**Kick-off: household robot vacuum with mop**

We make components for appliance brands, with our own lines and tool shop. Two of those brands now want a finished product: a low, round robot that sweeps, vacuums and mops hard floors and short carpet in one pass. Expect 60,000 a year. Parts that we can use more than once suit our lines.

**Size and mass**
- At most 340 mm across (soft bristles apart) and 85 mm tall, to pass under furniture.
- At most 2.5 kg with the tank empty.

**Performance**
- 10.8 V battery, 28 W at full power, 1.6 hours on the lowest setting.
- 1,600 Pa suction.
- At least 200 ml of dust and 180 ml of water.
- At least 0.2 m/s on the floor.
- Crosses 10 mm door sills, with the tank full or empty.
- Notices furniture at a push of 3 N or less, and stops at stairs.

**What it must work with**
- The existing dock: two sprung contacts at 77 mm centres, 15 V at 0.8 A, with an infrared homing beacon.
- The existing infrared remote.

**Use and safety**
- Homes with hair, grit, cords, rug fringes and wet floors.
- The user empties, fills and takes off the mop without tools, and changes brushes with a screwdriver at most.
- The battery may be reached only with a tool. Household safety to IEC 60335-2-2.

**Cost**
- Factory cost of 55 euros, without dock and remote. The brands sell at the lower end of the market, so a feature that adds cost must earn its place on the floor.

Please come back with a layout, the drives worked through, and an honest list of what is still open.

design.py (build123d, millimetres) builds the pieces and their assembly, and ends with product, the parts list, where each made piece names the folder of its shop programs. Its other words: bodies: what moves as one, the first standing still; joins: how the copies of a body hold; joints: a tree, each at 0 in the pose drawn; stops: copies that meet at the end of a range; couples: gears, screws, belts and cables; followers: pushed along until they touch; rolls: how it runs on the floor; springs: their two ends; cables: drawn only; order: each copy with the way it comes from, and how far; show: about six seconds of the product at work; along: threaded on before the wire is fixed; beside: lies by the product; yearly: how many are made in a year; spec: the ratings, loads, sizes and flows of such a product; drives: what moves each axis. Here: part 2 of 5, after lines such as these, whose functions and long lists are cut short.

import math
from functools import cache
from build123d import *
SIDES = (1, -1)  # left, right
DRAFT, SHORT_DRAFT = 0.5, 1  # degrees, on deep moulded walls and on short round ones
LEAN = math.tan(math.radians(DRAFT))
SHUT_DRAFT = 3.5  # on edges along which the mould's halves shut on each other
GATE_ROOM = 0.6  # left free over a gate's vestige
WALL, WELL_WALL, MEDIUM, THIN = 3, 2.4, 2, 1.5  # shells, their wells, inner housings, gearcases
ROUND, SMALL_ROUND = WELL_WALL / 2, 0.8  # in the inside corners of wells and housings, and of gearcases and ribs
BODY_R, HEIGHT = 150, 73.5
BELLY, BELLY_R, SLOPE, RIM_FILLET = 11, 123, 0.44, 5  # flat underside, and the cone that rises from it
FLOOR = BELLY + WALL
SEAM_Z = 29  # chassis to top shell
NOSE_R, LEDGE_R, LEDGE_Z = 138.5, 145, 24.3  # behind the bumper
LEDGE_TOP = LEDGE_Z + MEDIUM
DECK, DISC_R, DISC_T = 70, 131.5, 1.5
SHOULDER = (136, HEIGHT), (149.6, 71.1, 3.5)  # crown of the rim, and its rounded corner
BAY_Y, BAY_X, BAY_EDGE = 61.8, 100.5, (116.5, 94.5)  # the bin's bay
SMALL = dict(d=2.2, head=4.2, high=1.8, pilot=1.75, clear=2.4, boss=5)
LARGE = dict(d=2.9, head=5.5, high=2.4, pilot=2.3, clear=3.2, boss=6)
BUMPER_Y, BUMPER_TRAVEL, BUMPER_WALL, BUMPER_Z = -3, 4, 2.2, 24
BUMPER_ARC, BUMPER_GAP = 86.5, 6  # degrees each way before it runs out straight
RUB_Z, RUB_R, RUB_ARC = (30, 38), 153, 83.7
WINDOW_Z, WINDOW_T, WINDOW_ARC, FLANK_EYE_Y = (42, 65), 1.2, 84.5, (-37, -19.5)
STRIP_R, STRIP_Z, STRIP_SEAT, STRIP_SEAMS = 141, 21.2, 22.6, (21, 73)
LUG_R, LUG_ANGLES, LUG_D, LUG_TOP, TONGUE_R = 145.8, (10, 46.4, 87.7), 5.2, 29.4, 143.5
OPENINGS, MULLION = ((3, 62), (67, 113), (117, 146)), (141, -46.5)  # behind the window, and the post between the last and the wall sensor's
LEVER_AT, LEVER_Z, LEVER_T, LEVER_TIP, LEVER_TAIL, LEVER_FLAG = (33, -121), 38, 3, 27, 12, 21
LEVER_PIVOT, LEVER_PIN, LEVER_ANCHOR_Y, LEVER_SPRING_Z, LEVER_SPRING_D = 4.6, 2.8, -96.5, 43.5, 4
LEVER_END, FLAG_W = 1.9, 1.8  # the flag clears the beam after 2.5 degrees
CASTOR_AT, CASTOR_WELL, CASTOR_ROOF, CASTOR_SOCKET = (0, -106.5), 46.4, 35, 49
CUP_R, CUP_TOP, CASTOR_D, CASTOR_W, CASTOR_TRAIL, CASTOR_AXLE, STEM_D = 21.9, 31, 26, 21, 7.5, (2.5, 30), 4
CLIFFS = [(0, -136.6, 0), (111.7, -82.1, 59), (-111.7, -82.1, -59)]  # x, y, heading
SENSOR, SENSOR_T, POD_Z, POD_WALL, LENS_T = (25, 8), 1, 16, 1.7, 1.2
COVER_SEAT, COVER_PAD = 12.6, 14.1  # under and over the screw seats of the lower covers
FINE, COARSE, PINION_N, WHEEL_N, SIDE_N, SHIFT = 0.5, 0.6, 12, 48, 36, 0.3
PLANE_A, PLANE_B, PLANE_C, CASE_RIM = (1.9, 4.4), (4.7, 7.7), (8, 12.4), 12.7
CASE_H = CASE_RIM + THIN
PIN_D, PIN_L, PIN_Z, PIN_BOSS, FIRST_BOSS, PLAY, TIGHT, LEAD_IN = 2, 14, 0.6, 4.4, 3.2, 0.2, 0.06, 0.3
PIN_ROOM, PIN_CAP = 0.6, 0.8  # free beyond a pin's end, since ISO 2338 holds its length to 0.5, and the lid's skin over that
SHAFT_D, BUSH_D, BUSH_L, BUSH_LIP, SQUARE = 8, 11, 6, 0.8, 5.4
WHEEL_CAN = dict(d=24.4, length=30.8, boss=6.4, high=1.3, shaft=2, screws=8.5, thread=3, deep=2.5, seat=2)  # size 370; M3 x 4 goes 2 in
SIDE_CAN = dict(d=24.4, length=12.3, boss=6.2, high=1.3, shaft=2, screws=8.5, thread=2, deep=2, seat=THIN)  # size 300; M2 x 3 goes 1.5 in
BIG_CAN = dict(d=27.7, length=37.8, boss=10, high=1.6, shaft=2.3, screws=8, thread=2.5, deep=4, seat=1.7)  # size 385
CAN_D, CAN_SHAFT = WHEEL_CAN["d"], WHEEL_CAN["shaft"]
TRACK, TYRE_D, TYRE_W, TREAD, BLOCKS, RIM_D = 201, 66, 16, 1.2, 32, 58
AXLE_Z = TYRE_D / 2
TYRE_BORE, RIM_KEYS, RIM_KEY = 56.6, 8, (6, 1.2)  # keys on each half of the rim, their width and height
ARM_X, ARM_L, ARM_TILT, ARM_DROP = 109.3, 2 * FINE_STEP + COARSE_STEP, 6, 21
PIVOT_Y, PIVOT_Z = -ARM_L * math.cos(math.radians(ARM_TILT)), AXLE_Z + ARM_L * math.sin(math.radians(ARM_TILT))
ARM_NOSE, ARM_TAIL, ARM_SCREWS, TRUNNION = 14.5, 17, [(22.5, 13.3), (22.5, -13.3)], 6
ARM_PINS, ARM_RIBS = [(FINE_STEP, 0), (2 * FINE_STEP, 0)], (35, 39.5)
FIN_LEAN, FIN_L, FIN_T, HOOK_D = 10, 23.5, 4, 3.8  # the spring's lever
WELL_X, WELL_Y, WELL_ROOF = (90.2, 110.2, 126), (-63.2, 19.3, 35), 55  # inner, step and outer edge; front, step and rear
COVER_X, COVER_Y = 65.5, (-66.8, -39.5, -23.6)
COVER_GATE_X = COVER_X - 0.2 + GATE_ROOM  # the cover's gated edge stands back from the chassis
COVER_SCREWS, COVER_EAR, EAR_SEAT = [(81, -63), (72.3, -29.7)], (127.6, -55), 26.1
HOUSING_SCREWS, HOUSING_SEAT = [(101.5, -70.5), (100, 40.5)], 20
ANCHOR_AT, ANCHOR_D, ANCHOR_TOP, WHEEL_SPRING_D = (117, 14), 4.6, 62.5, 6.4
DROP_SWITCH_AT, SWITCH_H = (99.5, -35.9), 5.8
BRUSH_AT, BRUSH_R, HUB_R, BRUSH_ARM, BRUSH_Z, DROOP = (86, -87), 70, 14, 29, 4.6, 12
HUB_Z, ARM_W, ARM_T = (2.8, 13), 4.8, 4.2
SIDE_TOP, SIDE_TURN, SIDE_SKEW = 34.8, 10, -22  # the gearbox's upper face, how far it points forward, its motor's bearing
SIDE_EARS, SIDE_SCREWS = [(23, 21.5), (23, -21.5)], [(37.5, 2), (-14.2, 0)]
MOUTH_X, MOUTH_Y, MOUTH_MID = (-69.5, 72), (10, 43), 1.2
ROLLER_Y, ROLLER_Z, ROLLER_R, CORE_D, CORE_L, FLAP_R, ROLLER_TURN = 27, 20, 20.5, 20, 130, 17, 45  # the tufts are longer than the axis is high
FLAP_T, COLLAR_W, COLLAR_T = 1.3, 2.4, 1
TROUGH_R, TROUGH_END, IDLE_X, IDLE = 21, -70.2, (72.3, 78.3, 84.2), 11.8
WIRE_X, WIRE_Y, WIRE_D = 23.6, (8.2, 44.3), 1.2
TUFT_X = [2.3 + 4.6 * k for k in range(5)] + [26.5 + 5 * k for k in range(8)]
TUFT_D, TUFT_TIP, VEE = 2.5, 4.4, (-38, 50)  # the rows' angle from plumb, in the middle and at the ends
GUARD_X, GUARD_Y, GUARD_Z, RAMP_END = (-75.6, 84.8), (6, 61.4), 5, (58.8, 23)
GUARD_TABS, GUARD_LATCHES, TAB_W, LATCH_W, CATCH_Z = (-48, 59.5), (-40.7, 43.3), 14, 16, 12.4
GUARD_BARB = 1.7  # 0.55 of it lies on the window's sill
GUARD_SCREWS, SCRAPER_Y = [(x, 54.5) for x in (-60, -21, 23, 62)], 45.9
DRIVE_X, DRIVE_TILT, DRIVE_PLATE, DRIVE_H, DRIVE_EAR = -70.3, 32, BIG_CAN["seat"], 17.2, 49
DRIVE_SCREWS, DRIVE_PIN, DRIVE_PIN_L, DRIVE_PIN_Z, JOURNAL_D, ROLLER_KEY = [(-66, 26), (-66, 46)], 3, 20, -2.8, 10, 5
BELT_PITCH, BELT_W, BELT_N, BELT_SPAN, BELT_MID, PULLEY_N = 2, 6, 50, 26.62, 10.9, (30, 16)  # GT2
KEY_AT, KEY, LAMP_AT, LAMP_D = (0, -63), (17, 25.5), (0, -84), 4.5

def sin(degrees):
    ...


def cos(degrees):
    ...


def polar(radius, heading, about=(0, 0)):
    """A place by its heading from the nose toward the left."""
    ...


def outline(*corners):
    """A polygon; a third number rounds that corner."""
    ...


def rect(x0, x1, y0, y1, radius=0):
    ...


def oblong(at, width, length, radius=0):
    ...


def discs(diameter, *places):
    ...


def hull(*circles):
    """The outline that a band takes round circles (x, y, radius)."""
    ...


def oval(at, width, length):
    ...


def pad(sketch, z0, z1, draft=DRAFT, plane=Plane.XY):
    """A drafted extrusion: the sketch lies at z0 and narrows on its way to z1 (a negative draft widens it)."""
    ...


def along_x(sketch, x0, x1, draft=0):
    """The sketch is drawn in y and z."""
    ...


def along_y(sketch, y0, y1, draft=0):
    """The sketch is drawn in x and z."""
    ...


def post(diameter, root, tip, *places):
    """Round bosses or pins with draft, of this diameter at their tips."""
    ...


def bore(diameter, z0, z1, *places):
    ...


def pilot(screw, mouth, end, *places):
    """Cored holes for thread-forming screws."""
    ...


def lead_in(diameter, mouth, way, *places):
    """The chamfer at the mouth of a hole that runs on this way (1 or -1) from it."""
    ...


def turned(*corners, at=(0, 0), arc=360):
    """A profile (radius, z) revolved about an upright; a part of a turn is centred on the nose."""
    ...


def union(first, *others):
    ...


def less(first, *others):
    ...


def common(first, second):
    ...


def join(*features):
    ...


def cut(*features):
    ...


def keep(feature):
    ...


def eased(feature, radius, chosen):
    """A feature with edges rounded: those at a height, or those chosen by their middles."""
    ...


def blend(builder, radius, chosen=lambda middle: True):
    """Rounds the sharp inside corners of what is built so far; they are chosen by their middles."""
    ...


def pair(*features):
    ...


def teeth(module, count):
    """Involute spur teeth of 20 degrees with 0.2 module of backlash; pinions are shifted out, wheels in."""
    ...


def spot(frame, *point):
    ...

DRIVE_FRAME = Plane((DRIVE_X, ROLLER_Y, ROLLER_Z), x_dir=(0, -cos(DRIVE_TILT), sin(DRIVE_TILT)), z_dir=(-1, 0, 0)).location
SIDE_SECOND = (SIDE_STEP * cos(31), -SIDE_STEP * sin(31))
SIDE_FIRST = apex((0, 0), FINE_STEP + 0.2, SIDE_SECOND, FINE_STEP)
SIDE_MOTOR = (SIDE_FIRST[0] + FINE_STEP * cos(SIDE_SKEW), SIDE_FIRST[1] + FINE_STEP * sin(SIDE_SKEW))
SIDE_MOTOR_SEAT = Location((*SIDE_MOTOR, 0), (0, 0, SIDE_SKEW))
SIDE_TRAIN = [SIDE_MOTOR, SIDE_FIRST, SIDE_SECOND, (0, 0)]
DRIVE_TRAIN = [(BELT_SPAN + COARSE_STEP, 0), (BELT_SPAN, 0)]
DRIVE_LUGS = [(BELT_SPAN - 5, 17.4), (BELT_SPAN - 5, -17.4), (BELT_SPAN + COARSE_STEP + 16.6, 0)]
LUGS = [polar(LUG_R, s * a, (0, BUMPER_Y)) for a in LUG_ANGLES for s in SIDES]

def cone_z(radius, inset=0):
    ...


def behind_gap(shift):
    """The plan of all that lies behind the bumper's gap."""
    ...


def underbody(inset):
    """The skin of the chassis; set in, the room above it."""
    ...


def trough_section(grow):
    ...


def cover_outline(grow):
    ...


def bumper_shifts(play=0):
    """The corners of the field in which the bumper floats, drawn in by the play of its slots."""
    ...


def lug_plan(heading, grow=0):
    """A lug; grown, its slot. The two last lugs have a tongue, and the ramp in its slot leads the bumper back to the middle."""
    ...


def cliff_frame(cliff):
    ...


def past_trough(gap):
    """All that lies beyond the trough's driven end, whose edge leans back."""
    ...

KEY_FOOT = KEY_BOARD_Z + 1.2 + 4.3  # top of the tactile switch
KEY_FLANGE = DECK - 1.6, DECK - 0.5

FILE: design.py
@cache
def make_button():
    with BuildPart() as button:
        join(pad(oval((0, 0), KEY[0] + 3, KEY[1] + 3), *KEY_FLANGE, 0), pad(oval((0, 0), *KEY), KEY_FLANGE[1], HEIGHT))  # it rides on the switch; the flange keeps it in
        fillet(button.edges().group_by(Axis.Z)[-1], 0.4)
        cut(eased(pad(oval((0, 0), KEY[0] - 3, KEY[1] - 3), DECK - 2, HEIGHT - THIN), SMALL_ROUND, HEIGHT - THIN))
        join(post(2.4, HEIGHT - 1, KEY_FOOT))
    return button.part


@cache
def make_light_guide():
    with BuildPart() as guide:
        join(turned((0, DECK - 3), (1.6, DECK - 3), (1.7, DECK - 1), (3.2, DECK - 1), (3.2, DECK), (LAMP_D / 2 - 0.02, DECK), (LAMP_D / 2 - 0.06, HEIGHT), (0, HEIGHT)))
        cut(pad(discs(1.4), DECK - 3, DECK + 1, 3))
    return guide.part


# Bumper

def bumper_r(z, inset=0):
    return BODY_R - inset - (z - BUMPER_Z) * LEAN


def bumper_sweep(*profile):
    """A profile carried round the nose and on along both tangents."""
    arc = turned(*profile, at=(0, BUMPER_Y), arc=2 * BUMPER_ARC)
    tail = Location((0, BUMPER_Y, 0), (0, 0, BUMPER_ARC - 90)) * along_y(outline(*profile), 0, 25)
    return union(arc, *pair(tail))


def bumper_end():
    return pad(behind_gap(-BUMPER_GAP), 0, 120, 0)


def window_band(gap):
    (z0, z1), chamfer_z = WINDOW_Z, 0.2
    out = 0 if gap else 1
    return turned((bumper_r(z0, WINDOW_T), z0 + gap + chamfer_z), (bumper_r(z0) + out, z0 + gap - out * chamfer_z / WINDOW_T),
                  (bumper_r(z1) + out, z1 - gap + out * chamfer_z / WINDOW_T), (bumper_r(z1, WINDOW_T), z1 - gap - chamfer_z), at=(0, BUMPER_Y), arc=2 * (WINDOW_ARC - gap))


def bumper_lugs():
    wall = bore(2 * (BODY_R - 1), 0, HEIGHT, (0, BUMPER_Y))
    return [common(pad(lug_plan(s * a), LUG_TOP, BUMPER_Z, 1), wall) for a in LUG_ANGLES for s in SIDES]


def flank_eye(side):
    """The opening behind the window's end that the wall sensor looks through."""
    return along_x(rect(*FLANK_EYE_Y, WINDOW_Z[0] + 3.3, WINDOW_Z[1] - 3.3), side * 143.2, side * 200, -DRAFT)


def bumper_lining():
    """Its inner face: lip, corner and foot."""
    (crest, top), (edge, corner, radius) = SHOULDER
    return (crest, top - 1.9), (edge - BUMPER_WALL, corner - 1.6, radius - BUMPER_WALL), (BODY_R - BUMPER_WALL, BUMPER_Z)


@cache
def make_bumper():
    (crest, top), (edge, corner, radius) = SHOULDER
    centre, (rub0, rub1) = (0, BUMPER_Y), RUB_Z
    with BuildPart() as bumper:
        join(bumper_sweep((BODY_R, BUMPER_Z), (edge, corner, radius), (crest, top), *bumper_lining()))
        cut(bumper_end())
        join(turned((BODY_R - 1, rub0 - 0.3), (RUB_R, rub0 + 0.9, 1), (RUB_R, rub1 - 0.9, 1), (BODY_R - 1, rub1 + 0.3), at=centre, arc=2 * RUB_ARC))
        groove = turned((BODY_R - 4, rub0 + 1), (RUB_R - 2, rub0 + 2.6), (RUB_R - 2, rub1 - 2.6), (BODY_R - 4, rub1 - 1), at=centre, arc=178)
        cut(common(groove, along_y(rect(-147, 147, 0, HEIGHT), 0, -160, DRAFT)), window_band(0))
        mullion = pad(rect(MULLION[0], RUB_R, MULLION[1], 0), 0, HEIGHT, 0)
        cut(*pair(*[less(along_y(rect(x0, x1, WINDOW_Z[0] + 3.3, WINDOW_Z[1] - 3.3), -20, -160, -DRAFT), mullion) for x0, x1 in OPENINGS], flank_eye(1)))
        skin = turned((0, DECK - 2), (edge - 1.5, DECK - 2), (edge - 1.5, corner - 0.8), (crest, top - 1), (0, top - 1), at=centre)
        for x in (40, -40, 100, -100):  # skids on the top shell's ledge
            start = BUMPER_Y - math.sqrt((crest + 0.3) ** 2 - (abs(x) - 1) ** 2)
            join(common(along_y(rect(x - 0.6, x + 0.6, DECK + 0.25, HEIGHT + 1), start, start - 14, -DRAFT), skin))
        join(*bumper_lugs())
        cut(pilot(SMALL, BUMPER_Z, LUG_TOP, *LUGS))
    return bumper.part


@cache
def make_bumper_window():
    with BuildPart() as window:
        join(window_band(0.1))
    return window.part


@cache
def make_bumper_strip():
    with BuildPart() as strip:
        join(bumper_sweep((STRIP_R, BUMPER_Z), (STRIP_R, STRIP_Z + 0.8), (STRIP_R + 0.8, STRIP_Z), (BODY_R - 1.2, STRIP_Z), (BODY_R - 0.2, BUMPER_Z)))
        cut(bumper_end())
        for cliff in CLIFFS:  # room for the cliff sensors over the whole stroke
            corners = [spot(cliff_frame(cliff), a * (SENSOR[0] / 2 - 0.8), b * (SENSOR[1] / 2 - 0.8)) for a in SIDES for b in SIDES]
            cut(pad(hull(*[(x - aside, y - back, 3) for x, y, _ in corners for aside, back in bumper_shifts()]), 0, SEAM_Z, 0))
        cut(bore(SMALL["head"] + 0.4, 0, STRIP_SEAT, *LUGS), bore(SMALL["clear"], 0, SEAM_Z, *LUGS))
        cut(*[Location((0, BUMPER_Y, 0), (0, 0, s * heading)) * pad(rect(-0.5, 0.5, -STRIP_R + 1, -BODY_R - 1), 0, STRIP_Z + 0.4, 0) for heading in STRIP_SEAMS for s in SIDES])  # seams
    return strip.part


@cache
def make_bumper_lever(side):
    """Its pivot is the origin. The tip bears on the bumper, the tail takes the spring, the flag breaks the light barrier."""
    tip = Vector(polar(bumper_r(LEVER_Z + LEVER_T, BUMPER_WALL) - 2.02, LEVER_TIP, (0, BUMPER_Y))) - Vector(LEVER_AT)
    with BuildPart() as lever:
        join(*[pad(hull((0, 0, 2), (x, y, r)), 0, LEVER_T, 0) for x, y, r in ((tip.X, tip.Y, 1.2), (-LEVER_TAIL, 0, LEVER_END), (3, LEVER_FLAG, LEVER_END))])
        join(bore(8, 0, LEVER_T), bore(4, 0, LEVER_T, (tip.X, tip.Y)))
        join(post(LEVER_PIN, 1, LEVER_SPRING_Z + 3 - LEVER_Z, (-LEVER_TAIL, 0)), pad(oblong((3, LEVER_FLAG), FLAG_W, 1.8), 12, 1, -DRAFT))
        cut(bore(LEVER_PIVOT + 0.3, 0, LEVER_T))
        if side < 0:
            mirror(about=Plane.YZ, mode=Mode.REPLACE)
    return lever.part


def make_left_bumper_lever():
    return make_bumper_lever(1)


def make_right_bumper_lever():
    return make_bumper_lever(-1)


# Gears, shared by the wheels and the side brushes

def pinion_for(module, shaft, z0, z1):
    with BuildPart() as pinion:
        join(pad(teeth(module, PINION_N), z0, z1, 0))
        cut(bore(shaft - 0.04, z0, z1))  # pressed on the motor's knurled shaft
    return pinion.part


@cache
def make_motor_pinion():
    return pinion_for(FINE, CAN_SHAFT, PLANE_A[0] - 0.4, PLANE_A[1] + 0.1)


def cluster(plane, module, top, foot):
    """Foot: the face that runs on its pin's boss."""
    with BuildPart() as gear:
        join(pad(teeth(FINE, WHEEL_N), *plane, 0), pad(teeth(module, PINION_N), plane[1], top, 0), bore(PIN_BOSS - 0.4, foot, plane[1]))
        cut(pad(discs(19) - discs(8.6), plane[0], plane[0] + 0.9, 10), bore(PIN_D + PLAY, 0, CASE_H), bore(PIN_BOSS + 0.5, 0, foot))
    return gear.part


@cache
def make_first_gear():
    return cluster(PLANE_A, FINE, PLANE_B[1] + 0.2, FIRST_BOSS + 0.2)


@cache
def make_second_gear():
    return cluster(PLANE_B, COARSE, PLANE_C[1] + 0.1, PLANE_B[0])


def square_end(z0, z1, play=0):
    """It carries the torque both ways; the thread-forming screw in it only keeps the hub on."""
    return pad(oblong((0, 0), SQUARE + play, SQUARE + play, 0.6), z0, z1)


BUSH_Z, WHEEL_SHOULDER, WHEEL_KEY = (-1.4, BUSH_L - 1.4), -2.4, 6  # in the arm's frame


@cache
def make_wheel_gear():
    with BuildPart() as gear:
        join(pad(teeth(COARSE, WHEEL_N), *PLANE_C, 0), pad(discs(SHAFT_D + 2), PLANE_C[0], BUSH_Z[1] + 0.2),
             pad(discs(SHAFT_D - 0.06), BUSH_Z[1] + 0.2, WHEEL_SHOULDER), square_end(WHEEL_SHOULDER, WHEEL_SHOULDER - WHEEL_KEY))
        cut(pad(discs(23) - discs(9), PLANE_C[1], PLANE_C[1] - 2.2, 5))
        join(bore(TRUNNION, PLANE_C[1], CASE_H - 0.1))
        cut(pad(discs(3.6), CASE_H, 2), pilot(LARGE, WHEEL_SHOULDER - WHEEL_KEY, 0.6))
    return gear.part


SIDE_SHOULDER, SIDE_KEY = CASE_RIM + BUSH_L + BUSH_LIP + 1.5, 5  # in the side gearbox's frame


@cache
def make_side_brush_gear():
    with BuildPart() as gear:
        join(pad(teeth(COARSE, SIDE_N), *PLANE_C, 0), pad(discs(3.8), PLANE_C[0], PLANE_B[0] + 0.1), bore(SHAFT_D + 2, PLANE_C[1], CASE_RIM - 0.1),
             pad(discs(SHAFT_D - 0.06), CASE_RIM - 0.1, SIDE_SHOULDER), square_end(SIDE_SHOULDER, SIDE_SHOULDER + SIDE_KEY))
        cut(pad(discs(16.4) - discs(7), PLANE_C[0], PLANE_C[0] + 2, 5), pad(discs(PIN_D + PLAY + 0.1), PLANE_B[0], PIN_Z + PIN_L + PIN_ROOM), pilot(LARGE, SIDE_SHOULDER + SIDE_KEY, CASE_H + 2.6))
    return gear.part


def bush_seat(shaft, lip, mouth, at=(0, 0)):
    """A plain bore, 0.08 tight on a sintered bush, which is led in at the mouth and pressed home against the lip."""
    diameter, way = shaft + BUSH_D - SHAFT_D - 0.08, math.copysign(1, lip - mouth)
    return [bore(diameter, mouth - way, lip, at), lead_in(diameter, mouth, way, at), bore(shaft + 0.6, lip, lip + 2 * way, at)]


def pin_seats(places, diameter=PIN_D, length=PIN_L, start=PIN_Z):
    """Tight on the gears' pins, with a shoulder and a vent at each end."""
    return [bore(diameter - TIGHT, start, start + length, *places), bore(diameter - 0.8, start - 2, start + length + 2, *places)]


def pin_bosses(places):
    """What carries a train's pins in its case, and the seats in it."""
    tops = FIRST_BOSS, PLANE_B[0] - 0.1, PLANE_B[0]
    return [post(PIN_BOSS, THIN, top, at) for at, top in zip(places, tops)], pin_seats(places) + [lead_in(PIN_D - TIGHT, top, -1, at) for at, top in zip(places, tops)]


def pin_caps(places):
    """What steadies the two pins in the lid, and the holes that slip over them."""
    mouths, end = (PLANE_B[1] + 0.4, CASE_RIM), PIN_Z + PIN_L + PIN_ROOM
    return ([post(PIN_BOSS, CASE_RIM, mouths[0], places[0]), bore(PIN_BOSS, CASE_H, end + PIN_CAP, *places)],
            [bore(PIN_D + 0.06, 0, end, *places), *[lead_in(PIN_D + 0.06, mouth, 1, at) for at, mouth in zip(places, mouths)]])


def can_screws(can, at=(0, 0)):
    return [(at[0], at[1] + s * can["screws"]) for s in SIDES]


def motor_holes(can, at=(0, 0)):
    return [bore(can["boss"] + 0.1, -1, can["seat"] + 1, at), lead_in(can["boss"] + 0.1, 0, 1, at), bore(can["thread"] + 0.3, -1, can["seat"] + 1, *can_screws(can, at))]


# Wheel modules

def arm_plan(inset=0):
    return hull((0, 0, ARM_NOSE - inset), (ARM_L, 0, ARM_TAIL - inset))


FIN_TURN = ARM_TILT + FIN_LEAN
HOOK_AT = (-FIN_L * sin(FIN_TURN), FIN_L * cos(FIN_TURN))
SLEEVE_END, FIN_X = WELL_X[0] + 0.7 - ARM_X, (-12.8, -1.3, 4.4)


@cache
def make_arm_case(side):
    """The gearcase is the suspension arm: it swings about its motor, whose can runs in a saddle."""
    fin = lambda length: Rot(0, 0, FIN_TURN) * rect(-FIN_T / 2, FIN_T / 2, ARM_NOSE - 1.3, length, 0.5)
    bosses, seats = pin_bosses(ARM_PINS)
    axle, bush_top = (ARM_L, 0), BUSH_Z[1] - 0.4
    with BuildPart() as case:
        join(pad(arm_plan(), 0, THIN, 0), pad(arm_plan() - arm_plan(1.8), THIN, CASE_RIM, SHORT_DRAFT),
             *bosses, post(BUSH_D + 3, 0, BUSH_Z[0] - BUSH_LIP, axle), post(BUSH_D + 3, THIN, bush_top, axle))
        blend(case, SMALL_ROUND)
        join(pad(discs(CAN_D + 4) - discs(CAN_D + 0.2), 0, SLEEVE_END, SHORT_DRAFT), post(4.6, THIN, CASE_RIM, *ARM_SCREWS), bore(5.8, THIN, WHEEL_CAN["seat"], *can_screws(WHEEL_CAN)))
        join(*[pad(oblong((x, -ARM_NOSE - (ARM_TAIL - ARM_NOSE) * x / ARM_L), 1.2, 1.2), 0, CASE_RIM) for x in ARM_RIBS])  # two ribs across its underside
        join(pad(fin(FIN_L + 2), 0, FIN_X[1], 0), pad(fin(FIN_L), FIN_X[1], FIN_X[0]), pad(fin(FIN_L + 2), 0, FIN_X[2]), pad(discs(HOOK_D, HOOK_AT), FIN_X[2], FIN_X[2] + 5.5))
        cut(*motor_holes(WHEEL_CAN), *seats, *bush_seat(SHAFT_D, BUSH_Z[0], bush_top, axle), pilot(SMALL, CASE_RIM, 5, *ARM_SCREWS))
        if side < 0:
            mirror(about=Plane.XZ, mode=Mode.REPLACE)
    return case.part


def make_left_arm_case():
    return make_arm_case(1)


def make_right_arm_case():
    return make_arm_case(-1)


@cache
def make_arm_lid():
    shoulder, (caps, holes) = WELL_X[2] - 0.5 - ARM_X, pin_caps(ARM_PINS)
    with BuildPart() as lid:
        join(pad(arm_plan(), CASE_RIM, CASE_H, 0), *caps, bore(4.8, CASE_RIM, CASE_H, *ARM_SCREWS))
        join(pad(arm_plan(1.7) - arm_plan(2.7) - rect(10, 90, -20, 20), CASE_RIM - 1, CASE_RIM, 0))  # a spigot that locates it and keeps dust out
        join(bore(TRUNNION + 2.6, CASE_H, shoulder), bore(TRUNNION, shoulder, shoulder + 2.6))
        cut(*holes, bore(TRUNNION + PLAY, 0, CASE_H, (ARM_L, 0)), lead_in(TRUNNION + PLAY, CASE_RIM, 1, (ARM_L, 0)),
            bore(SMALL["clear"], 0, CASE_H, *ARM_SCREWS), pad(discs(3), shoulder + 2.6, CASE_H))
    return lid.part


def housing_body(grow):
    """The room inside the wheel housing; grown, its outside."""
    (inner, step, outer), (front, middle, rear) = WELL_X, WELL_Y
    corner = 1.5 + grow
    plan = outline((inner - grow, front - grow, corner), (outer + grow, front - grow, corner), (outer + grow, middle + grow, corner),
                   (step + grow, middle + grow, 1.5), (step + grow, rear + grow, corner), (inner - grow, rear + grow, corner))
    base = FLOOR + 0.05 if grow else FLOOR - 1
    arch = common(along_x(discs(TYRE_D + 2.4 + 1.5 * grow, (0, AXLE_Z)) & rect(-50, 50, WELL_ROOF - 4, DECK), 80, 120), pad(rect(inner - grow, step + grow, -50, 50), base, DECK))
    edge = MEDIUM / 2 + grow
    return union(eased(pad(plan, base, WELL_ROOF + grow), edge, WELL_ROOF + grow), eased(arch, edge, lambda middle: middle.Z > WELL_ROOF), pad(discs(5.2 + 2 * grow, *HOUSING_SCREWS), base, HOUSING_SEAT + grow))


def saddles():
    """Notches in both side walls that the arm's journals go up into."""
    notch = lambda d: hull((PIVOT_Y, PIVOT_Z, d / 2), (PIVOT_Y, 0, d / 2 + PIVOT_Z * sin(SHUT_DRAFT)))
    return [along_x(notch(CAN_D + 0.3), WELL_X[0] - 4.5, WELL_X[0] + 1), along_x(notch(TRUNNION + 0.3), WELL_X[2] - 1, WELL_X[2] + 4.5)]


FIN_STOP = PIVOT_Y + (WELL_ROOF + MEDIUM - PIVOT_Z) * math.tan(math.radians(ARM_DROP - FIN_LEAN)) + FIN_T / 2 / cos(ARM_DROP - FIN_LEAN)
SWITCH_PEGS = 6.5

@cache
def make_wheel_housing(side):
    roof, (first, second) = WELL_ROOF + MEDIUM, COVER_SCREWS
    with BuildPart() as housing:
        join(housing_body(MEDIUM), post(4.8, EAR_SEAT + 1.6, EAR_SEAT + 9, COVER_EAR), post(SMALL["boss"] - 0.4, COVER_PAD + 0.1, COVER_PAD + 7, *COVER_SCREWS),
             pad(rect(first[0], WELL_X[0] - 0.5, first[1] - 2, first[1] + 2.3), COVER_PAD + 0.1, COVER_PAD + 2.6, 0),
             pad(rect(second[0], WELL_X[0] - 0.5, second[1] - 2.3, second[1] + 2.3), COVER_PAD + 0.1, COVER_PAD + 2.6, 0),
             pad(oblong((HOUSING_SCREWS[0][0], WELL_Y[0] - 2.5), 1.6, 4), FLOOR + 0.05, HOUSING_SEAT + 1))
        join(post(6, WELL_ROOF, roof + 1, ANCHOR_AT), post(ANCHOR_D, roof, ANCHOR_TOP, ANCHOR_AT),
             pad(discs(1.95, *[(DROP_SWITCH_AT[0] + s * SWITCH_PEGS / 2, DROP_SWITCH_AT[1]) for s in SIDES]), WELL_ROOF + 1, roof + SWITCH_H))
        cut(housing_body(0), *saddles())
        join(common(post(4.6, roof - 1, EAR_SEAT + 1.6, COVER_EAR), pad(rect(WELL_X[2] - 2, WELL_X[2] + 0.3, -70, 0), 0, roof, 0)))
        join(pad(rect(ARM_X + CASE_RIM - 0.2, ARM_X + CASE_H, 0, 6), AXLE_Z + ARM_TAIL + 0.03, roof - 1, -DRAFT))  # the arm's upper stop
        cut(housing_seat())
        cut(pad(rect(ARM_X + FIN_X[0] - 0.6, ARM_X + FIN_X[2] + 6.1, PIVOT_Y - 7, FIN_STOP), WELL_ROOF - 1, roof + 1, 0), pilot(SMALL, ANCHOR_TOP, WELL_ROOF + 0.5, ANCHOR_AT),
            pilot(SMALL, COVER_PAD, COVER_PAD + 6, *COVER_SCREWS), pilot(SMALL, EAR_SEAT + 1.5, EAR_SEAT + 7.5, COVER_EAR), bore(SMALL["clear"], HOUSING_SEAT - 1, HOUSING_SEAT + 3, *HOUSING_SCREWS))
        if side < 0:
            mirror(about=Plane.YZ, mode=Mode.REPLACE)
    return housing.part


def housing_seat():
    """What the rising floor, its ledge and the cover's ear take off the housing's rim."""
    inset, radius = WALL + 0.1, NOSE_R - MEDIUM - 0.2
    floor = turned((BELLY_R - 10, 0), (BELLY_R - 10, cone_z(BELLY_R - 10, inset)), (radius - 0.3, cone_z(radius - 0.3, inset)), (radius + 0.1, LEDGE_TOP + 0.1), (200, LEDGE_TOP + 0.1), (200, 0))
    return union(floor, *[pad(plan, EAR_SEAT + 1.6, 0, -SHUT_DRAFT) for plan in (discs(7.8, COVER_EAR), oblong((COVER_EAR[0], COVER_EAR[1] + 3), 6, 5))])


def make_left_wheel_housing():
    return make_wheel_housing(1)


def make_right_wheel_housing():
    return make_wheel_housing(-1)


@cache
def make_wheel_cover(side):
    with BuildPart() as fittings:  # tongues that close the saddles, and the screws' seats
        for x0, x1, journal, top in ((WELL_X[0] - 1.5, WELL_X[0] + 0.3, CAN_D, PIVOT_Z - 5), (WELL_X[2] - 0.3, WELL_X[2] + 1.5, TRUNNION, PIVOT_Z - 1.5)):
            flanks = hull((PIVOT_Y, PIVOT_Z, journal / 2), (PIVOT_Y, 0, journal / 2 + PIVOT_Z * sin(SHUT_DRAFT)))
            tongue = common(pad(rect(x0 + 0.15, x1 - 0.15, -100, 0), top, BELLY, -DRAFT), along_x(flanks, x0 - 1, x1 + 1))
            join(less(tongue, along_x(discs(journal + 0.3, (PIVOT_Y, PIVOT_Z)), x0 - 1, x1 + 1)))
        join(bore(7, 0, COVER_PAD, *COVER_SCREWS), post(7.2, 0, EAR_SEAT + THIN, COVER_EAR))
        keep(union(underbody(WALL / 2), bore(10, LEDGE_Z + 1, 40, COVER_EAR)))
    with BuildPart() as cover:
        join(common(underbody(0), pad(cover_outline(0), 0, SEAM_Z, 0)))
        cut(underbody(WALL), pad(rect(0, COVER_GATE_X, COVER_Y[0], COVER_Y[2]), 0, SEAM_Z, 0))
        join(fittings.part)
        cut(along_x(outline((COVER_Y[1] + 1, 15.3), (COVER_Y[1] + 1, 21), (COVER_Y[1] - 8.5, 21)), ARM_X, WELL_X[2] - 1))  # room for the dropped arm
        cut(pad(discs(SMALL["head"] + 0.8, *COVER_SCREWS), COVER_SEAT, 0, -DRAFT), pad(discs(SMALL["head"] + 0.5, COVER_EAR), EAR_SEAT, 0, -DRAFT),
            bore(SMALL["clear"], 0, SEAM_Z, *COVER_SCREWS, COVER_EAR))
        if side < 0:
            mirror(about=Plane.YZ, mode=Mode.REPLACE)
    return cover.part


def make_left_wheel_cover():
    return make_wheel_cover(1)


def make_right_wheel_cover():
    return make_wheel_cover(-1)


WHEEL_MID = TRACK / 2 - ARM_X  # in the arm's frame
WHEEL_SEAT = WHEEL_SHOULDER - WHEEL_KEY - 0.1 - THIN - WHEEL_MID  # the screw's head, in the wheel's own frame


def keyed_rim(diameter):
    """Each half has its own keys, staggered against the other's: they hold the tyre against turning and against walking off either way.."""
    key = rect(diameter / 2 - 1, diameter / 2 + RIM_KEY[1], -RIM_KEY[0] / 2, RIM_KEY[0] / 2)
    return union(*[pad(discs(diameter) + [Rot(0, 0, (k + (side > 0) / 2) * 360 / RIM_KEYS) * key for k in range(RIM_KEYS)], 0, side * TYRE_W / 2, DRAFT if diameter == RIM_D else 0) for side in SIDES])


@cache
def make_wheel():
    half, top = TYRE_W / 2, WHEEL_SHOULDER - WHEEL_MID
    room = less(pad(discs(RIM_D - 2 * WELL_WALL), half, WELL_WALL - half, SHORT_DRAFT), post(10, 1 - half, top))
    ribs = [Rot(0, 0, 60 * k) * pad(rect(4, RIM_D / 2 - 1, -0.7, 0.7), top - 1, 1 - half, -DRAFT) for k in range(6)]
    pockets, mouth = less(room, bore(RIM_D, top - 1, half), *ribs), common(room, bore(RIM_D, top - 1, half))
    with BuildPart() as wheel:
        join(keyed_rim(RIM_D))
        cut(eased(pockets, ROUND, lambda middle: middle.Z < 0), mouth)
        cut(pad(discs(LARGE["head"] + 0.8), WHEEL_SEAT, -half, -DRAFT), square_end(top, WHEEL_SEAT + THIN, 0.1), bore(LARGE["clear"], -half, half))
    return wheel.part


@cache
def make_tyre():
    half, base, groove = TYRE_W / 2, TYRE_D / 2 - TREAD, 0.9
    block = rect(base - 1, TYRE_D, -2, 2) & discs(TYRE_D)
    with BuildPart() as tyre:
        join(bore(2 * base, -half, half))
        for side in SIDES:  # two staggered rows of blocks
            with PolarLocations(0, BLOCKS, (side > 0) * 180 / BLOCKS):
                add(pad(block, side * groove, side * half, 0))
        cut(keyed_rim(TYRE_BORE))  # stretched onto the rim
    return tyre.part


# Castor, about its swivel axis

def cup_body(inset):
    radius = CUP_R - inset
    with BuildPart() as cup:
        with BuildSketch(Plane.XZ):
            with BuildLine():
                ThreePointArc((10 - inset / 5, 6.5 + inset), (17.5 - inset * 0.55, 9.6 + inset * 0.85), (radius - 0.15, 16 + inset / 3))
                Polyline((radius - 0.15, 16 + inset / 3), (radius, CUP_TOP + inset), (0, CUP_TOP + inset), (0, 6.5 + inset), (10 - inset / 5, 6.5 + inset))
            make_face()
        revolve(axis=Axis.Z)
    return cup.part


def cup_wells(grow):
    half, axle = CASTOR_W / 2 + 0.5 + grow, CASTOR_AXLE[0] / 2
    with BuildSketch() as dimple:
        with Locations((0, CASTOR_TRAIL)):
            Ellipse(17 + grow, 14.5 + grow)
    seat, neck = (CASTOR_TRAIL, CASTOR_D / 2), CASTOR_D / 2 - 0.9  # the axle snaps past a lip of 0.2 on each side
    mouth = [(CASTOR_TRAIL + s * wide, z) for s in SIDES for wide, z in ((axle - 0.2, CASTOR_D / 2), (axle - 0.2, neck), (axle + 0.2, neck - 2), (axle + 0.3, 0))[::s]]
    slot = along_x(hull((*seat, axle + grow), (CASTOR_TRAIL, 0, axle + 0.14 + grow)) if grow else discs(CASTOR_AXLE[0] + 0.04, seat) + outline(*mouth), -20, 20)
    roof = CASTOR_D + 0.8 + grow
    return [eased(pad(rect(-half, half, CASTOR_TRAIL - CASTOR_D / 2 - 0.9 - grow, 40, 3 + grow), 0, roof), 1 + grow, roof), pad(dimple.sketch, 0, 9.3 + grow, 0),
            common(slot, pad(oblong((0, 0), CASTOR_AXLE[1] + 0.6 + 2 * grow, 60), 0, CUP_TOP))]


CUP_BOSS = CASTOR_ROOF - 1.1


@cache
def make_castor_cup():
    with BuildPart() as cup:
        join(cup_body(0))
        cut(less(cup_body(1.8), *cup_wells(1.8)))
        join(post(STEM_D + 4, CASTOR_D + 1, CUP_BOSS))
        blend(cup, SMALL_ROUND, lambda middle: middle.Z > CASTOR_D and math.hypot(middle.X, middle.Y) < 5)
        cut(*cup_wells(0), bore(STEM_D - 0.06, CASTOR_D, CASTOR_ROOF))
        cut(*[less(pad(rect(x - 0.5, x + 0.5, -19.5, -9), 0, 14, 1), cup_body(0.4)) for x in (-8.5, 0, 8.5)])
    return cup.part


@cache
def make_castor_roller():
    half, radius, end = CASTOR_W / 2, CASTOR_D / 2, 10.6
    with BuildPart() as roller:
        with BuildSketch(Plane.XZ):
            with BuildLine():
                ThreePointArc((end, -half), (radius, 0), (end, half))
                Polyline((end, half), (CASTOR_AXLE[0] / 2 + 0.2, half), (CASTOR_AXLE[0] / 2 + 0.1, 0), (CASTOR_AXLE[0] / 2 + 0.2, -half), (end, -half))
            make_face()
        revolve(axis=Axis.Z)
        cut(*[pad(discs(2 * end - 2.2) - discs(6), side * half, side * 0.9) for side in SIDES])
    return roller.part


CLIP_Z, CLIP_GROOVE = CASTOR_SOCKET + 0.2, (3.2, 0.65)


def stem_profile():
    r, foot, top = STEM_D / 2, CASTOR_D + 1, CLIP_Z + 2.2
    return [(0, foot), (r - 0.3, foot), (r, foot + 0.3), (r, CUP_BOSS), (r + 1.5, CUP_BOSS), (r + 1.5, CASTOR_ROOF), (r, CASTOR_ROOF), (r, top - 0.3), (r - 0.3, top), (0, top)]


@cache
def make_castor_stem():
    """Knurled where the cup is pressed on; the groove takes an E-clip DIN 6799 3.2."""
    with BuildPart() as stem:
        join(turned(*stem_profile()))
        cut(pad(discs(STEM_D + 1) - discs(CLIP_GROOVE[0]), CLIP_Z, CLIP_Z + CLIP_GROOVE[1], 0))
    return stem.part


# Side brushes

def side_plan(inset=0):
    return hull((0, 0, 13.4 - inset), (*SIDE_FIRST, 14.3 - inset), (*SIDE_SECOND, 14.3 - inset), (*SIDE_MOTOR, 13 - inset))


@cache
def make_side_gearcase():
    bosses, seats = pin_bosses(SIDE_TRAIN[1:])
    with BuildPart() as case:
        join(pad(side_plan(), 0, THIN, 0), *[pad(hull((*ear, 2.8), (ear[0] - 3, ear[1] * 0.6, 3.6)), 0, THIN, 0) for ear in SIDE_EARS], bore(4.9, 0, THIN, *SIDE_SCREWS))
        join(pad(side_plan() - side_plan(1.6), THIN, CASE_RIM, SHORT_DRAFT), *bosses)
        blend(case, SMALL_ROUND, lambda middle: side_plan(1).face().is_inside((middle.X, middle.Y, 0)))
        join(post(4.6, THIN, CASE_RIM, *SIDE_SCREWS))
        cut(*[SIDE_MOTOR_SEAT * hole for hole in motor_holes(SIDE_CAN)])
        cut(*seats, pilot(SMALL, CASE_RIM, 5, *SIDE_SCREWS), bore(SMALL["clear"], 0, THIN, *SIDE_EARS))
    return case.part


@cache
def make_side_gearcase_lid():
    caps, holes = pin_caps([SIDE_FIRST, SIDE_SECOND])
    with BuildPart() as lid:
        join(pad(side_plan(), CASE_RIM, CASE_H, 0), bore(4.9, CASE_RIM, CASE_H, *SIDE_SCREWS), *caps, post(BUSH_D + 3, CASE_H, CASE_RIM + BUSH_L + BUSH_LIP))
        join(pad(side_plan(1.5) - side_plan(2.7) - rect(-20, 4, -20, 20) - oblong(SIDE_SCREWS[0], 12, 9), CASE_RIM, CASE_RIM - 1.5, 5))  # a spigot leads it into the case
        cut(*holes, *bush_seat(SHAFT_D, CASE_RIM + BUSH_L, CASE_RIM), bore(SMALL["clear"], 0, CASE_H, *SIDE_SCREWS))
    return lid.part


HUB_TOP = SIDE_TOP - SIDE_SHOULDER
HUB_SEAT = HUB_TOP - SIDE_KEY - GATE_ROOM - THIN
TUFT_ROOT, BUNDLE_D, BUNDLE_L = 6, 2.6, BRUSH_R - BRUSH_ARM
BUNDLE_BEND = BUNDLE_L * sin(DROOP) + 0.9 - BRUSH_Z  # how far the floor bends its tip up


def bundle_frame(k):
    """At the mouth of an arm, z along its bristles and y upward."""
    return Rot(0, 0, 120 * k) * Location((0, -BRUSH_ARM, BRUSH_Z), (90 + DROOP, 0, 0))


def side_brush_blank():
    """Soft throughout: the arms fold on a rug's edge, and the hub is a cone that rides over a sill."""
    (low, high), half = HUB_Z, ARM_T / 2
    along = lambda z, y: spot(bundle_frame(0), 0, y, z)[1:]
    arm = outline(along(0, -half), along(0, half), along(-TUFT_ROOT, half), (-HUB_R - 0.5, along(-TUFT_ROOT, half)[1]), (-HUB_R - 0.1, high - 0.5), (-4, high - 0.5), (-4, low + 1), along(-TUFT_ROOT, -half))
    with BuildPart() as hub:
        with BuildSketch(Plane.XZ):
            with BuildLine():
                ThreePointArc((4.4, low), (9.8, low + 4), (HUB_R, high - 0.8))
                Polyline((HUB_R, high - 0.8), (HUB_R, high), (5, high), (5, HUB_TOP), (0, HUB_TOP), (0, low), (4.4, low))
            make_face()
        revolve(axis=Axis.Z)
        with PolarLocations(0, 3):
            add(along_x(arm, -ARM_W / 2, ARM_W / 2))
        cut(turned((HUB_R - 2, HUB_TOP), (HUB_R - 2, high - 0.5), (8.4, low + 5.4), (5.4, low + 4), (5.2, HUB_TOP)))
        cut(pad(discs(LARGE["head"] + 0.7), HUB_SEAT, 0, -DRAFT), square_end(HUB_TOP, HUB_SEAT + THIN, 0.1), bore(LARGE["clear"], 0, HUB_TOP))
    return hub.part


@cache
def make_side_brush():
    with BuildPart() as hub:
        join(side_brush_blank())
        cut(*[bundle_frame(k) * bore(BUNDLE_D, 1, -TUFT_ROOT) for k in range(3)])
    return hub.part


@cache
def make_bristle_bundle():
    with BuildPart() as bundle:
        for part in (0.01, 0.35, 0.7, 1):
            with BuildSketch(Plane.XY.offset(part * BUNDLE_L)):
                with Locations((0, BUNDLE_BEND * part ** 2 * (3 - part) / 2)):
                    SlotOverall(3.6 + 2 * part, 2.8 - 0.8 * part)
        loft()
        join(bore(BUNDLE_D + 0.08, 0.2 - TUFT_ROOT, 0.6))
    return bundle.part


@cache
def make_felt_washer():
    with BuildPart() as washer:
        join(pad(discs(14) - discs(SHAFT_D), 0, 1.5, 0))
    return washer.part


# Roller, along z; its middle flaps lie along y

def tuft_frames():
    """On the core's surface, z outward: two vee rows."""
    angle = lambda x: VEE[0] + (VEE[1] - VEE[0]) * (math.hypot(x, 8) - 8) / (math.hypot(TUFT_X[-1], 8) - 8)
    return [Location((0, 0, s * x), (0, 0, angle(x) + row - ROLLER_TURN)) * Location((0, -CORE_D / 2, 0), (90, 0, 0)) for row in (0, 180) for s in SIDES for x in TUFT_X]


CORE_BORE, TUFT_DEPTH = 14, 3


def roller_bores():
    return [pad(discs(CORE_BORE), side * CORE_L / 2, side * 1) for side in SIDES]


def collars():
    return [pad(discs(CORE_D) - discs(CORE_D - 2 * COLLAR_T), s * WIRE_X - COLLAR_W / 2, s * WIRE_X + COLLAR_W / 2, 0) for s in SIDES]


def roller_blank():
    with BuildPart() as roller:
        join(bore(CORE_D, -CORE_L / 2, CORE_L / 2))
        cut(*roller_bores(), *collars())  # grooves that key the flaps
    return roller.part


@cache
def make_roller_flaps():
    """Six soft flaps, moulded onto the core and linked by a collar under each of the guard's wires."""
    gap, root, end = COLLAR_W / 2 + 0.2, CORE_D / 2 + 1.2, CORE_L / 2 - 1
    flap = lambda *corners: along_y(outline(*corners), -FLAP_T / 2, FLAP_T / 2)
    middle = flap((0, -WIRE_X), (root, -WIRE_X), (root, gap - WIRE_X), (FLAP_R, gap - WIRE_X), (FLAP_R, WIRE_X - gap), (root, WIRE_X - gap), (root, WIRE_X), (0, WIRE_X))
    outer = [flap((0, s * WIRE_X), (root, s * WIRE_X), (root, s * (WIRE_X + gap)), (FLAP_R, s * (WIRE_X + gap)), (FLAP_R, s * end), (0, s * end)) for s in SIDES]
    with BuildPart() as flaps:
        with PolarLocations(0, 2):
            add(union(Rot(0, 0, 90) * middle, *outer))
        cut(bore(CORE_D, -CORE_L, CORE_L))
        join(*collars())
    return flaps.part


@cache
def make_roller():
    with BuildPart() as roller:
        join(roller_blank())
        cut(*[frame * bore(TUFT_D, 1, -4) for frame in tuft_frames()])
    return roller.part


@cache
def make_tuft():
    with BuildPart() as tuft:
        join(turned((0, -TUFT_DEPTH), (TUFT_D / 2 + 0.04, -TUFT_DEPTH), (TUFT_D / 2 + 0.04, 0.2), (TUFT_TIP / 2, ROLLER_R - CORE_D / 2 - 0.15), (0, ROLLER_R - CORE_D / 2 - 0.02)))
    return tuft.part


def roller_cap(reach, neck):
    """Plugs an end of the core; z = 0 is the core's end."""
    with BuildPart() as cap:
        join(bore(CORE_D - 1, 0, THIN), bore(CORE_BORE - 0.1, -2, 0), pad(discs(neck), THIN, reach))
        cut(pad(discs(neck - 3.4), -2, reach - 1.8))
        with PolarLocations(CORE_D / 2, 8):  # notches round its flange
            add(pad(oblong((0, 0), 3.6, 2.4), 0, THIN, 0), mode=Mode.SUBTRACT)
    return cap.part


CAP_REACH = MOUTH_MID - CORE_L / 2 - DRIVE_X - 0.3, IDLE_X[0] - 0.3 - MOUTH_MID - CORE_L / 2
KEY_L, IDLE_D, IDLE_PIN_L = 4.6, 3, 10
IDLE_PIN_Z = CAP_REACH[1] + 4.5 - IDLE_PIN_L


@cache
def make_roller_drive_cap():
    with BuildPart() as cap:
        join(roller_cap(CAP_REACH[0], 14.5), pad(oblong((0, 0), ROLLER_KEY, ROLLER_KEY, 0.8), CAP_REACH[0], CAP_REACH[0] + KEY_L))
        cut(pad(discs(2.2), 0, CAP_REACH[0] + KEY_L - 1.5))
    return cap.part


@cache
def make_roller_idle_cap():
    with BuildPart() as cap:
        join(roller_cap(CAP_REACH[1], IDLE - 0.2), post(IDLE_D + 2.2, CAP_REACH[1] - 1, IDLE_PIN_Z - 1.2))  # takes a steel journal
        cut(*pin_seats([(0, 0)], IDLE_D + 0.03, IDLE_PIN_L, IDLE_PIN_Z))
    return cap.part


@cache
def make_roller_bush():
    length = IDLE_X[1] - IDLE_X[0]
    with BuildPart() as bush:
        join(pad(oblong((0, 0), IDLE, IDLE, 2), 0, length))
        cut(pad(discs(IDLE_D + PLAY + 0.1), 0, length - THIN), pad(discs(9.4) - discs(6.2), 0, length - THIN, SHORT_DRAFT))
    return bush.part


# Roller drive

def pulley_r(count):
    return count * BELT_PITCH / (2 * math.pi)


BELT_LEAN = math.degrees(math.asin((pulley_r(PULLEY_N[0]) - pulley_r(PULLEY_N[1])) / BELT_SPAN))
BELT_RUN, BELT_LAND, BELT_BACK = BELT_SPAN * cos(BELT_LEAN), 0.25, 0.38
BELT_TOOTH = [(0.22, 0.7), (0.48, 0.47), (0.68, 0)]  # GT2: along the belt, and below the land


def on_belt(way, out):
    """The place so far along the pitch line, clockwise from the top of the large pulley, and so far outside it."""
    large, small = map(pulley_r, PULLEY_N)
    wrap = small * math.radians(180 - 2 * BELT_LEAN)
    if way < BELT_RUN:
        return (large + out) * sin(BELT_LEAN) + way * cos(BELT_LEAN), (large + out) * cos(BELT_LEAN) - way * sin(BELT_LEAN)
    if way < BELT_RUN + wrap:
        turn = 90 - BELT_LEAN - math.degrees((way - BELT_RUN) / small)
        return BELT_SPAN + (small + out) * cos(turn), (small + out) * sin(turn)
    way -= BELT_RUN + wrap
    if way < BELT_RUN:
        return BELT_SPAN + (small + out) * sin(BELT_LEAN) - way * cos(BELT_LEAN), -(small + out) * cos(BELT_LEAN) - way * sin(BELT_LEAN)
    turn = BELT_LEAN - 90 - math.degrees((way - BELT_RUN) / large)
    return (large + out) * cos(turn), (large + out) * sin(turn)


def pulley_teeth(count, first):
    """GT2 grooves, the first at that angle."""
    radius = pulley_r(count) - BELT_LAND
    with BuildSketch() as sketch:
        Circle(radius)
        with PolarLocations(radius - 0.1, count, first):
            Circle(0.68, mode=Mode.SUBTRACT)
    return sketch.sketch


@cache
def make_belt():
    half = [(along, -BELT_LAND - depth) for along, depth in BELT_TOOTH]
    inside = [on_belt((k + 0.5) * BELT_PITCH + along, out) for k in range(BELT_N) for along, out in [(-a, o) for a, o in half[::-1]] + half]
    with BuildPart() as belt:
        join(pad(hull((0, 0, pulley_r(PULLEY_N[0]) + BELT_BACK), (BELT_SPAN, 0, pulley_r(PULLEY_N[1]) + BELT_BACK)) - outline(*inside), BELT_MID - BELT_W / 2, BELT_MID + BELT_W / 2, 0))
    return belt.part


DRIVE_GEAR, DRIVE_RIM = (2.4, 7.4), DRIVE_H - THIN


@cache
def make_roller_pinion():
    return pinion_for(COARSE, BIG_CAN["shaft"], DRIVE_GEAR[0] - 0.2, DRIVE_GEAR[1] + 0.2)


@cache
def make_pulley_gear():
    first = 90 - BELT_LEAN - math.degrees((BELT_PITCH / 2 - BELT_RUN % BELT_PITCH) / pulley_r(PULLEY_N[1]))
    with BuildPart() as gear:
        join(pad(teeth(COARSE, WHEEL_N), *DRIVE_GEAR, 0), pad(pulley_teeth(PULLEY_N[1], first), DRIVE_GEAR[1], DRIVE_RIM - 1.2, 0))
        cut(pad(discs(23) - discs(9), DRIVE_GEAR[0], DRIVE_GEAR[1] - 2.2, 5))
        join(bore(5.6, DRIVE_RIM - 1.2, DRIVE_RIM - 0.2))
        cut(*[pad(discs(DRIVE_PIN + PLAY), DRIVE_GEAR[1], end, -DRAFT) for end in (0, DRIVE_H)])
    return gear.part


@cache
def make_roller_pulley():
    first = 90 - BELT_LEAN + math.degrees(BELT_PITCH / 2 / pulley_r(PULLEY_N[0]))
    flange = BELT_MID + BELT_W / 2 + 0.4
    with BuildPart() as pulley:
        join(pad(pulley_teeth(PULLEY_N[0], first), DRIVE_GEAR[1], flange, 0), bore(2 * pulley_r(PULLEY_N[0]) + 1.6, flange, DRIVE_RIM - 0.3),
             bore(JOURNAL_D + 2, BUSH_LIP + BUSH_L + 0.2, DRIVE_GEAR[1]), pad(discs(JOURNAL_D - 0.06), BUSH_LIP + BUSH_L + 0.2, 0), bore(4, DRIVE_RIM - 0.3, DRIVE_H))
        cut(pad(discs(13.6) - discs(4), DRIVE_RIM - 0.3, DRIVE_GEAR[1] + 1.8),
            Rot(0, 0, ROLLER_TURN - DRIVE_TILT) * pad(oblong((0, 0), ROLLER_KEY + 0.25, ROLLER_KEY + 0.25, 0.7), 0, KEY_L + 0.4))
    return pulley.part


def drive_plan(inset=0):
    return hull((0, 0, 12.3 - inset), (BELT_SPAN, 0, 16.9 - inset), (*DRIVE_TRAIN[0], 15 - inset))


def drive_pin_seat():
    """The pin stops on a shoulder of the plate and goes right through the case."""
    return pin_seats(DRIVE_TRAIN[1:], DRIVE_PIN, DRIVE_PIN_L + PIN_ROOM, DRIVE_PIN_Z)


@cache
def make_drive_plate():
    """Carries the motor and the pulley's bush, and is the trough's end wall."""
    top, bush_top, collar = DRIVE_EAR + MEDIUM, BUSH_LIP + BUSH_L - 0.2, DRIVE_GEAR[0] - PLAY
    wall = along_x(outline((2.5, FLOOR + 0.1), (BAY_Y - 2.8, FLOOR + 0.1), (BAY_Y - 2.8, 44), (52, top), (10, top), (2.5, 40)), DRIVE_X, DRIVE_X - DRIVE_PLATE)
    ears = [less(along_x(rect(y - 4, y + 4, DRIVE_EAR - 0.06, top), DRIVE_X, x + 2.6), pad(hull((x, y, 1.2), (x + 5, y, 1.3)), 0, HEIGHT, 0)) for x, y in DRIVE_SCREWS]
    arch = (trough_section(WELL_WALL) - trough_section(0)) & rect(0, BAY_Y - 2.8, ROLLER_Z, top)
    with BuildPart() as plate:
        join(pad(drive_plan(), 0, DRIVE_PLATE, 0), bore(5.2, 0, DRIVE_PLATE, *DRIVE_LUGS), post(JOURNAL_D + 6, DRIVE_PLATE, bush_top), DRIVE_FRAME.inverse() * wall,
             post(2 * DRIVE_PIN - 0.2, 0, DRIVE_PIN_Z - 1.4, DRIVE_TRAIN[1]), bore(5.6, DRIVE_PLATE, collar, DRIVE_TRAIN[1]))
        join(DRIVE_FRAME.inverse() * common(along_x(arch, DRIVE_X, DRIVE_X + 4), past_trough(0.1)))  # a lip meets the trough's leaning edge
        for (x, y), ear in zip(DRIVE_SCREWS, ears):
            join(DRIVE_FRAME.inverse() * common(ear, along_x(rect(y - 3.9, y + 3.9, DRIVE_EAR - 0.02, top - 0.02), DRIVE_X - 1, x + 3, DRAFT)))
        cut(*motor_holes(BIG_CAN, DRIVE_TRAIN[0]), *bush_seat(JOURNAL_D, BUSH_LIP, bush_top), *drive_pin_seat(), lead_in(DRIVE_PIN - TIGHT, collar, -1, DRIVE_TRAIN[1]),
            bore(SMALL["clear"], 0, DRIVE_H, *DRIVE_LUGS))
    return plate.part


@cache
def make_drive_case():
    with BuildPart() as case:
        join(pad(drive_plan(), DRIVE_RIM, DRIVE_H, 0), pad(drive_plan() - drive_plan(1.7), DRIVE_RIM, DRIVE_PLATE, SHORT_DRAFT))
        blend(case, 0.6)
        join(bore(5.2, DRIVE_RIM, DRIVE_H, *DRIVE_LUGS), post(4.7, DRIVE_RIM, DRIVE_PLATE, *DRIVE_LUGS))
        cut(bore(4 + PLAY, 0, DRIVE_H), lead_in(4 + PLAY, DRIVE_RIM, 1), *drive_pin_seat(), lead_in(DRIVE_PIN - TIGHT, DRIVE_RIM, 1, DRIVE_TRAIN[1]), pilot(SMALL, DRIVE_PLATE, 10, *DRIVE_LUGS))
    return case.part


# Guard

def guard_profile(inset=0):
    (front, rear), low = GUARD_Y, GUARD_Z + inset
    top = BELLY + bool(inset)
    return outline((front + inset, top), (front + inset + 0.1, low + 2), (front + inset + 2, low), (54, low), (rear - inset - 0.1, low + 3), (rear - inset, top))


def ramp_z(y):
    return GUARD_Z + 1.5 + (y - MOUTH_Y[1]) * (RAMP_END[1] - GUARD_Z - 1.5) / (RAMP_END[0] - MOUTH_Y[1])


RAMP_X, CLAMP_Z = (MOUTH_X[0] + 0.2, MOUTH_X[1] - 0.5), GUARD_Z + 2


def under_ramp():
    end = RAMP_END[0]
    profile = outline((SCRAPER_Y - 0.1, 0), (SCRAPER_Y, CLAMP_Z + 0.9), (SCRAPER_Y + 4, CLAMP_Z + 0.9), (SCRAPER_Y + 4.1, ramp_z(SCRAPER_Y + 4) - 2.2), (end, ramp_z(end) - 2.2), (end + 6, ramp_z(end) - 2.2), (end + 6, 0))
    return common(along_x(profile, -80, 80), pad(rect(RAMP_X[0] - 0.3, RAMP_X[1] + 0.3, 40, 70), 0, SEAM_Z))


def ramp_flanks():
    return pad(rect(*RAMP_X, 0, 70), BELLY - 2, SEAM_Z, SHUT_DRAFT)


def arm_flanks(x):
    """Of a latch arm, which widens toward its root."""
    return pad(oblong((x, 60), LATCH_W - 0.4, 20), GUARD_Z + 1, SEAM_Z, -SHUT_DRAFT)


def guard_mouth():
    """The way from the floor to the ramp, and the gap in the rail at the driven end."""
    (front, rear), end = MOUTH_Y, RAMP_END[0]
    mouth = outline((front, 0), (front, GUARD_Z + 2), (GUARD_Y[0] + 1.8, BELLY), (GUARD_Y[0] + 1.8, SEAM_Z), (end + 6, SEAM_Z), (end + 6, RAMP_END[1]), RAMP_END, (rear, ramp_z(rear)), (rear, 0))
    return [common(along_x(mouth, -80, 80), pad(rect(*MOUTH_X, 0, 70), GUARD_Z, SEAM_Z + 1, -1)), pad(rect(-80, MOUTH_X[0] + 0.5, GUARD_Y[0] + 3, rear - 1), GUARD_Z + 2.2, BELLY, -10)]


def guard_tab_line(lift):
    front = GUARD_Y[0]
    return [(front + 0.8, BELLY - 2.4 + lift), (0.75 + lift / 2, FLOOR + 0.1 + lift), (-2.2, FLOOR + 0.1 + lift)]


@cache
def make_guard():
    rear, end = MOUTH_Y[1], RAMP_END[0]
    with BuildPart() as guard:
        join(common(along_x(guard_profile(), -100, 100), pad(rect(*GUARD_X, 0, 70), BELLY, 0, 2)),
             common(along_x(outline((rear + 1, GUARD_Z + 1), (end, GUARD_Z + 1), RAMP_END, (rear + 1, ramp_z(rear + 1))), -80, 80), ramp_flanks()))
        cut(*guard_mouth(), under_ramp())
        hollows = (common(along_x(guard_profile(2), MOUTH_X[1], 90), pad(rect(MOUTH_X[1] + 1.8, GUARD_X[1] - 1.8, 0, 70), BELLY, 0, 2)),
                   pad(rect(GUARD_X[0] + 1.8, MOUTH_X[0] - 1.8, rear + 2, end - 2), BELLY, GUARD_Z + 2.2, 2))
        cut(*[eased(hollow, SMALL_ROUND, lambda middle: middle.Z < BELLY - 0.1) for hollow in hollows])  # in the rails
        for x in GUARD_TABS:
            join(along_x(outline(*guard_tab_line(0), *guard_tab_line(1.6)[::-1]), x - TAB_W / 2, x + TAB_W / 2))
        arm = outline((end - 1.2, ramp_z(end) - 1.6), (end - 1.05, GUARD_Z + 1.5), (end - 0.1, GUARD_Z + 1.5), (end - 0.02, CATCH_Z + 0.5),
                      (end + GUARD_BARB, CATCH_Z + 0.5), (end + GUARD_BARB, CATCH_Z + 0.9), (end + 0.09, CATCH_Z + 3), (end, RAMP_END[1]))
        for x in GUARD_LATCHES:  # spring arms with a barb in the bay's wall; its tip has room to dip as the arm bends
            join(common(along_x(arm, -80, 80), arm_flanks(x)))
        join(*[less(post(4.6, ramp_z(y) + 3, CLAMP_Z + 1.2, (x, y)), along_x(outline((rear, ramp_z(rear) - 1), (end, ramp_z(end) - 1), (rear, SEAM_Z + 9)), -80, 80)) for x, y in GUARD_SCREWS])
        join(pad(rect(IDLE_X[0] + 0.3, IDLE_X[1] + 1, ROLLER_Y - 1, ROLLER_Y + 1), ROLLER_Z - IDLE / 2 - 0.1, GUARD_Z + 1, -DRAFT),  # holds the idle bush up and in
             pad(rect(IDLE_X[1] + 0.2, IDLE_X[1] + 2, ROLLER_Y - 4, ROLLER_Y + 4), ROLLER_Z - 2, GUARD_Z + 1, -DRAFT))
        join(*[pad(oblong((x, ROLLER_Y + 1), 3.2, 19, 0.8), GUARD_Z - 0.4, GUARD_Z + 0.5, 0) for x in (GUARD_X[0] + 2.9, GUARD_X[1] - 4)])  # skids
        cut(pilot(SMALL, CLAMP_Z + 1.2, CLAMP_Z + 7.4, *GUARD_SCREWS), bore(WIRE_D + 0.1, 0, GUARD_Z + WIRE_LEG, *[(MOUTH_MID + s * WIRE_X, y) for s in SIDES for y in WIRE_Y]))
        cut(*[pad(rect(x - 0.5, x + 0.5, 0, 70), 0, GUARD_Z + 0.3, 0) for x in (MOUTH_X[0] - 0.8, MOUTH_X[1] + 0.8)])  # seams along the side rails
    return guard.part


WIRE_LEG, WIRE_BEND = 2.4, 1.5
WIRE_RISE = WIRE_BEND + WIRE_LEG - 0.2


@cache
def make_guard_wire():
    """Keeps cords and fringes out of the roller; z = 0 is the middle of its long run."""
    with BuildPart() as wire:
        with BuildLine(Plane.YZ) as path:
            FilletPolyline((WIRE_Y[0], WIRE_RISE), (WIRE_Y[0], 0), (WIRE_Y[1], 0), (WIRE_Y[1], WIRE_RISE), radius=WIRE_BEND)
        with BuildSketch(Plane((0, WIRE_Y[0], WIRE_RISE))):
            Circle(WIRE_D / 2)
        sweep(path=path.line)
    return wire.part


SCRAPER_LIP = -0.4  # it wipes the floor
SCRAPER = [(SCRAPER_Y + 0.1, SCRAPER_LIP), (SCRAPER_Y + 0.9, SCRAPER_LIP), (SCRAPER_Y + 1.1, CLAMP_Z), (SCRAPER_Y + 3.9, CLAMP_Z), (SCRAPER_Y + 3.9, CLAMP_Z + 1), (SCRAPER_Y + 0.1, CLAMP_Z + 1)]
SCRAPER_X = RAMP_X[0] + 0.2, RAMP_X[1] - 0.2


@cache
def make_scraper():
    with BuildPart() as scraper:
        join(along_x(outline(*SCRAPER), *SCRAPER_X))
    return scraper.part
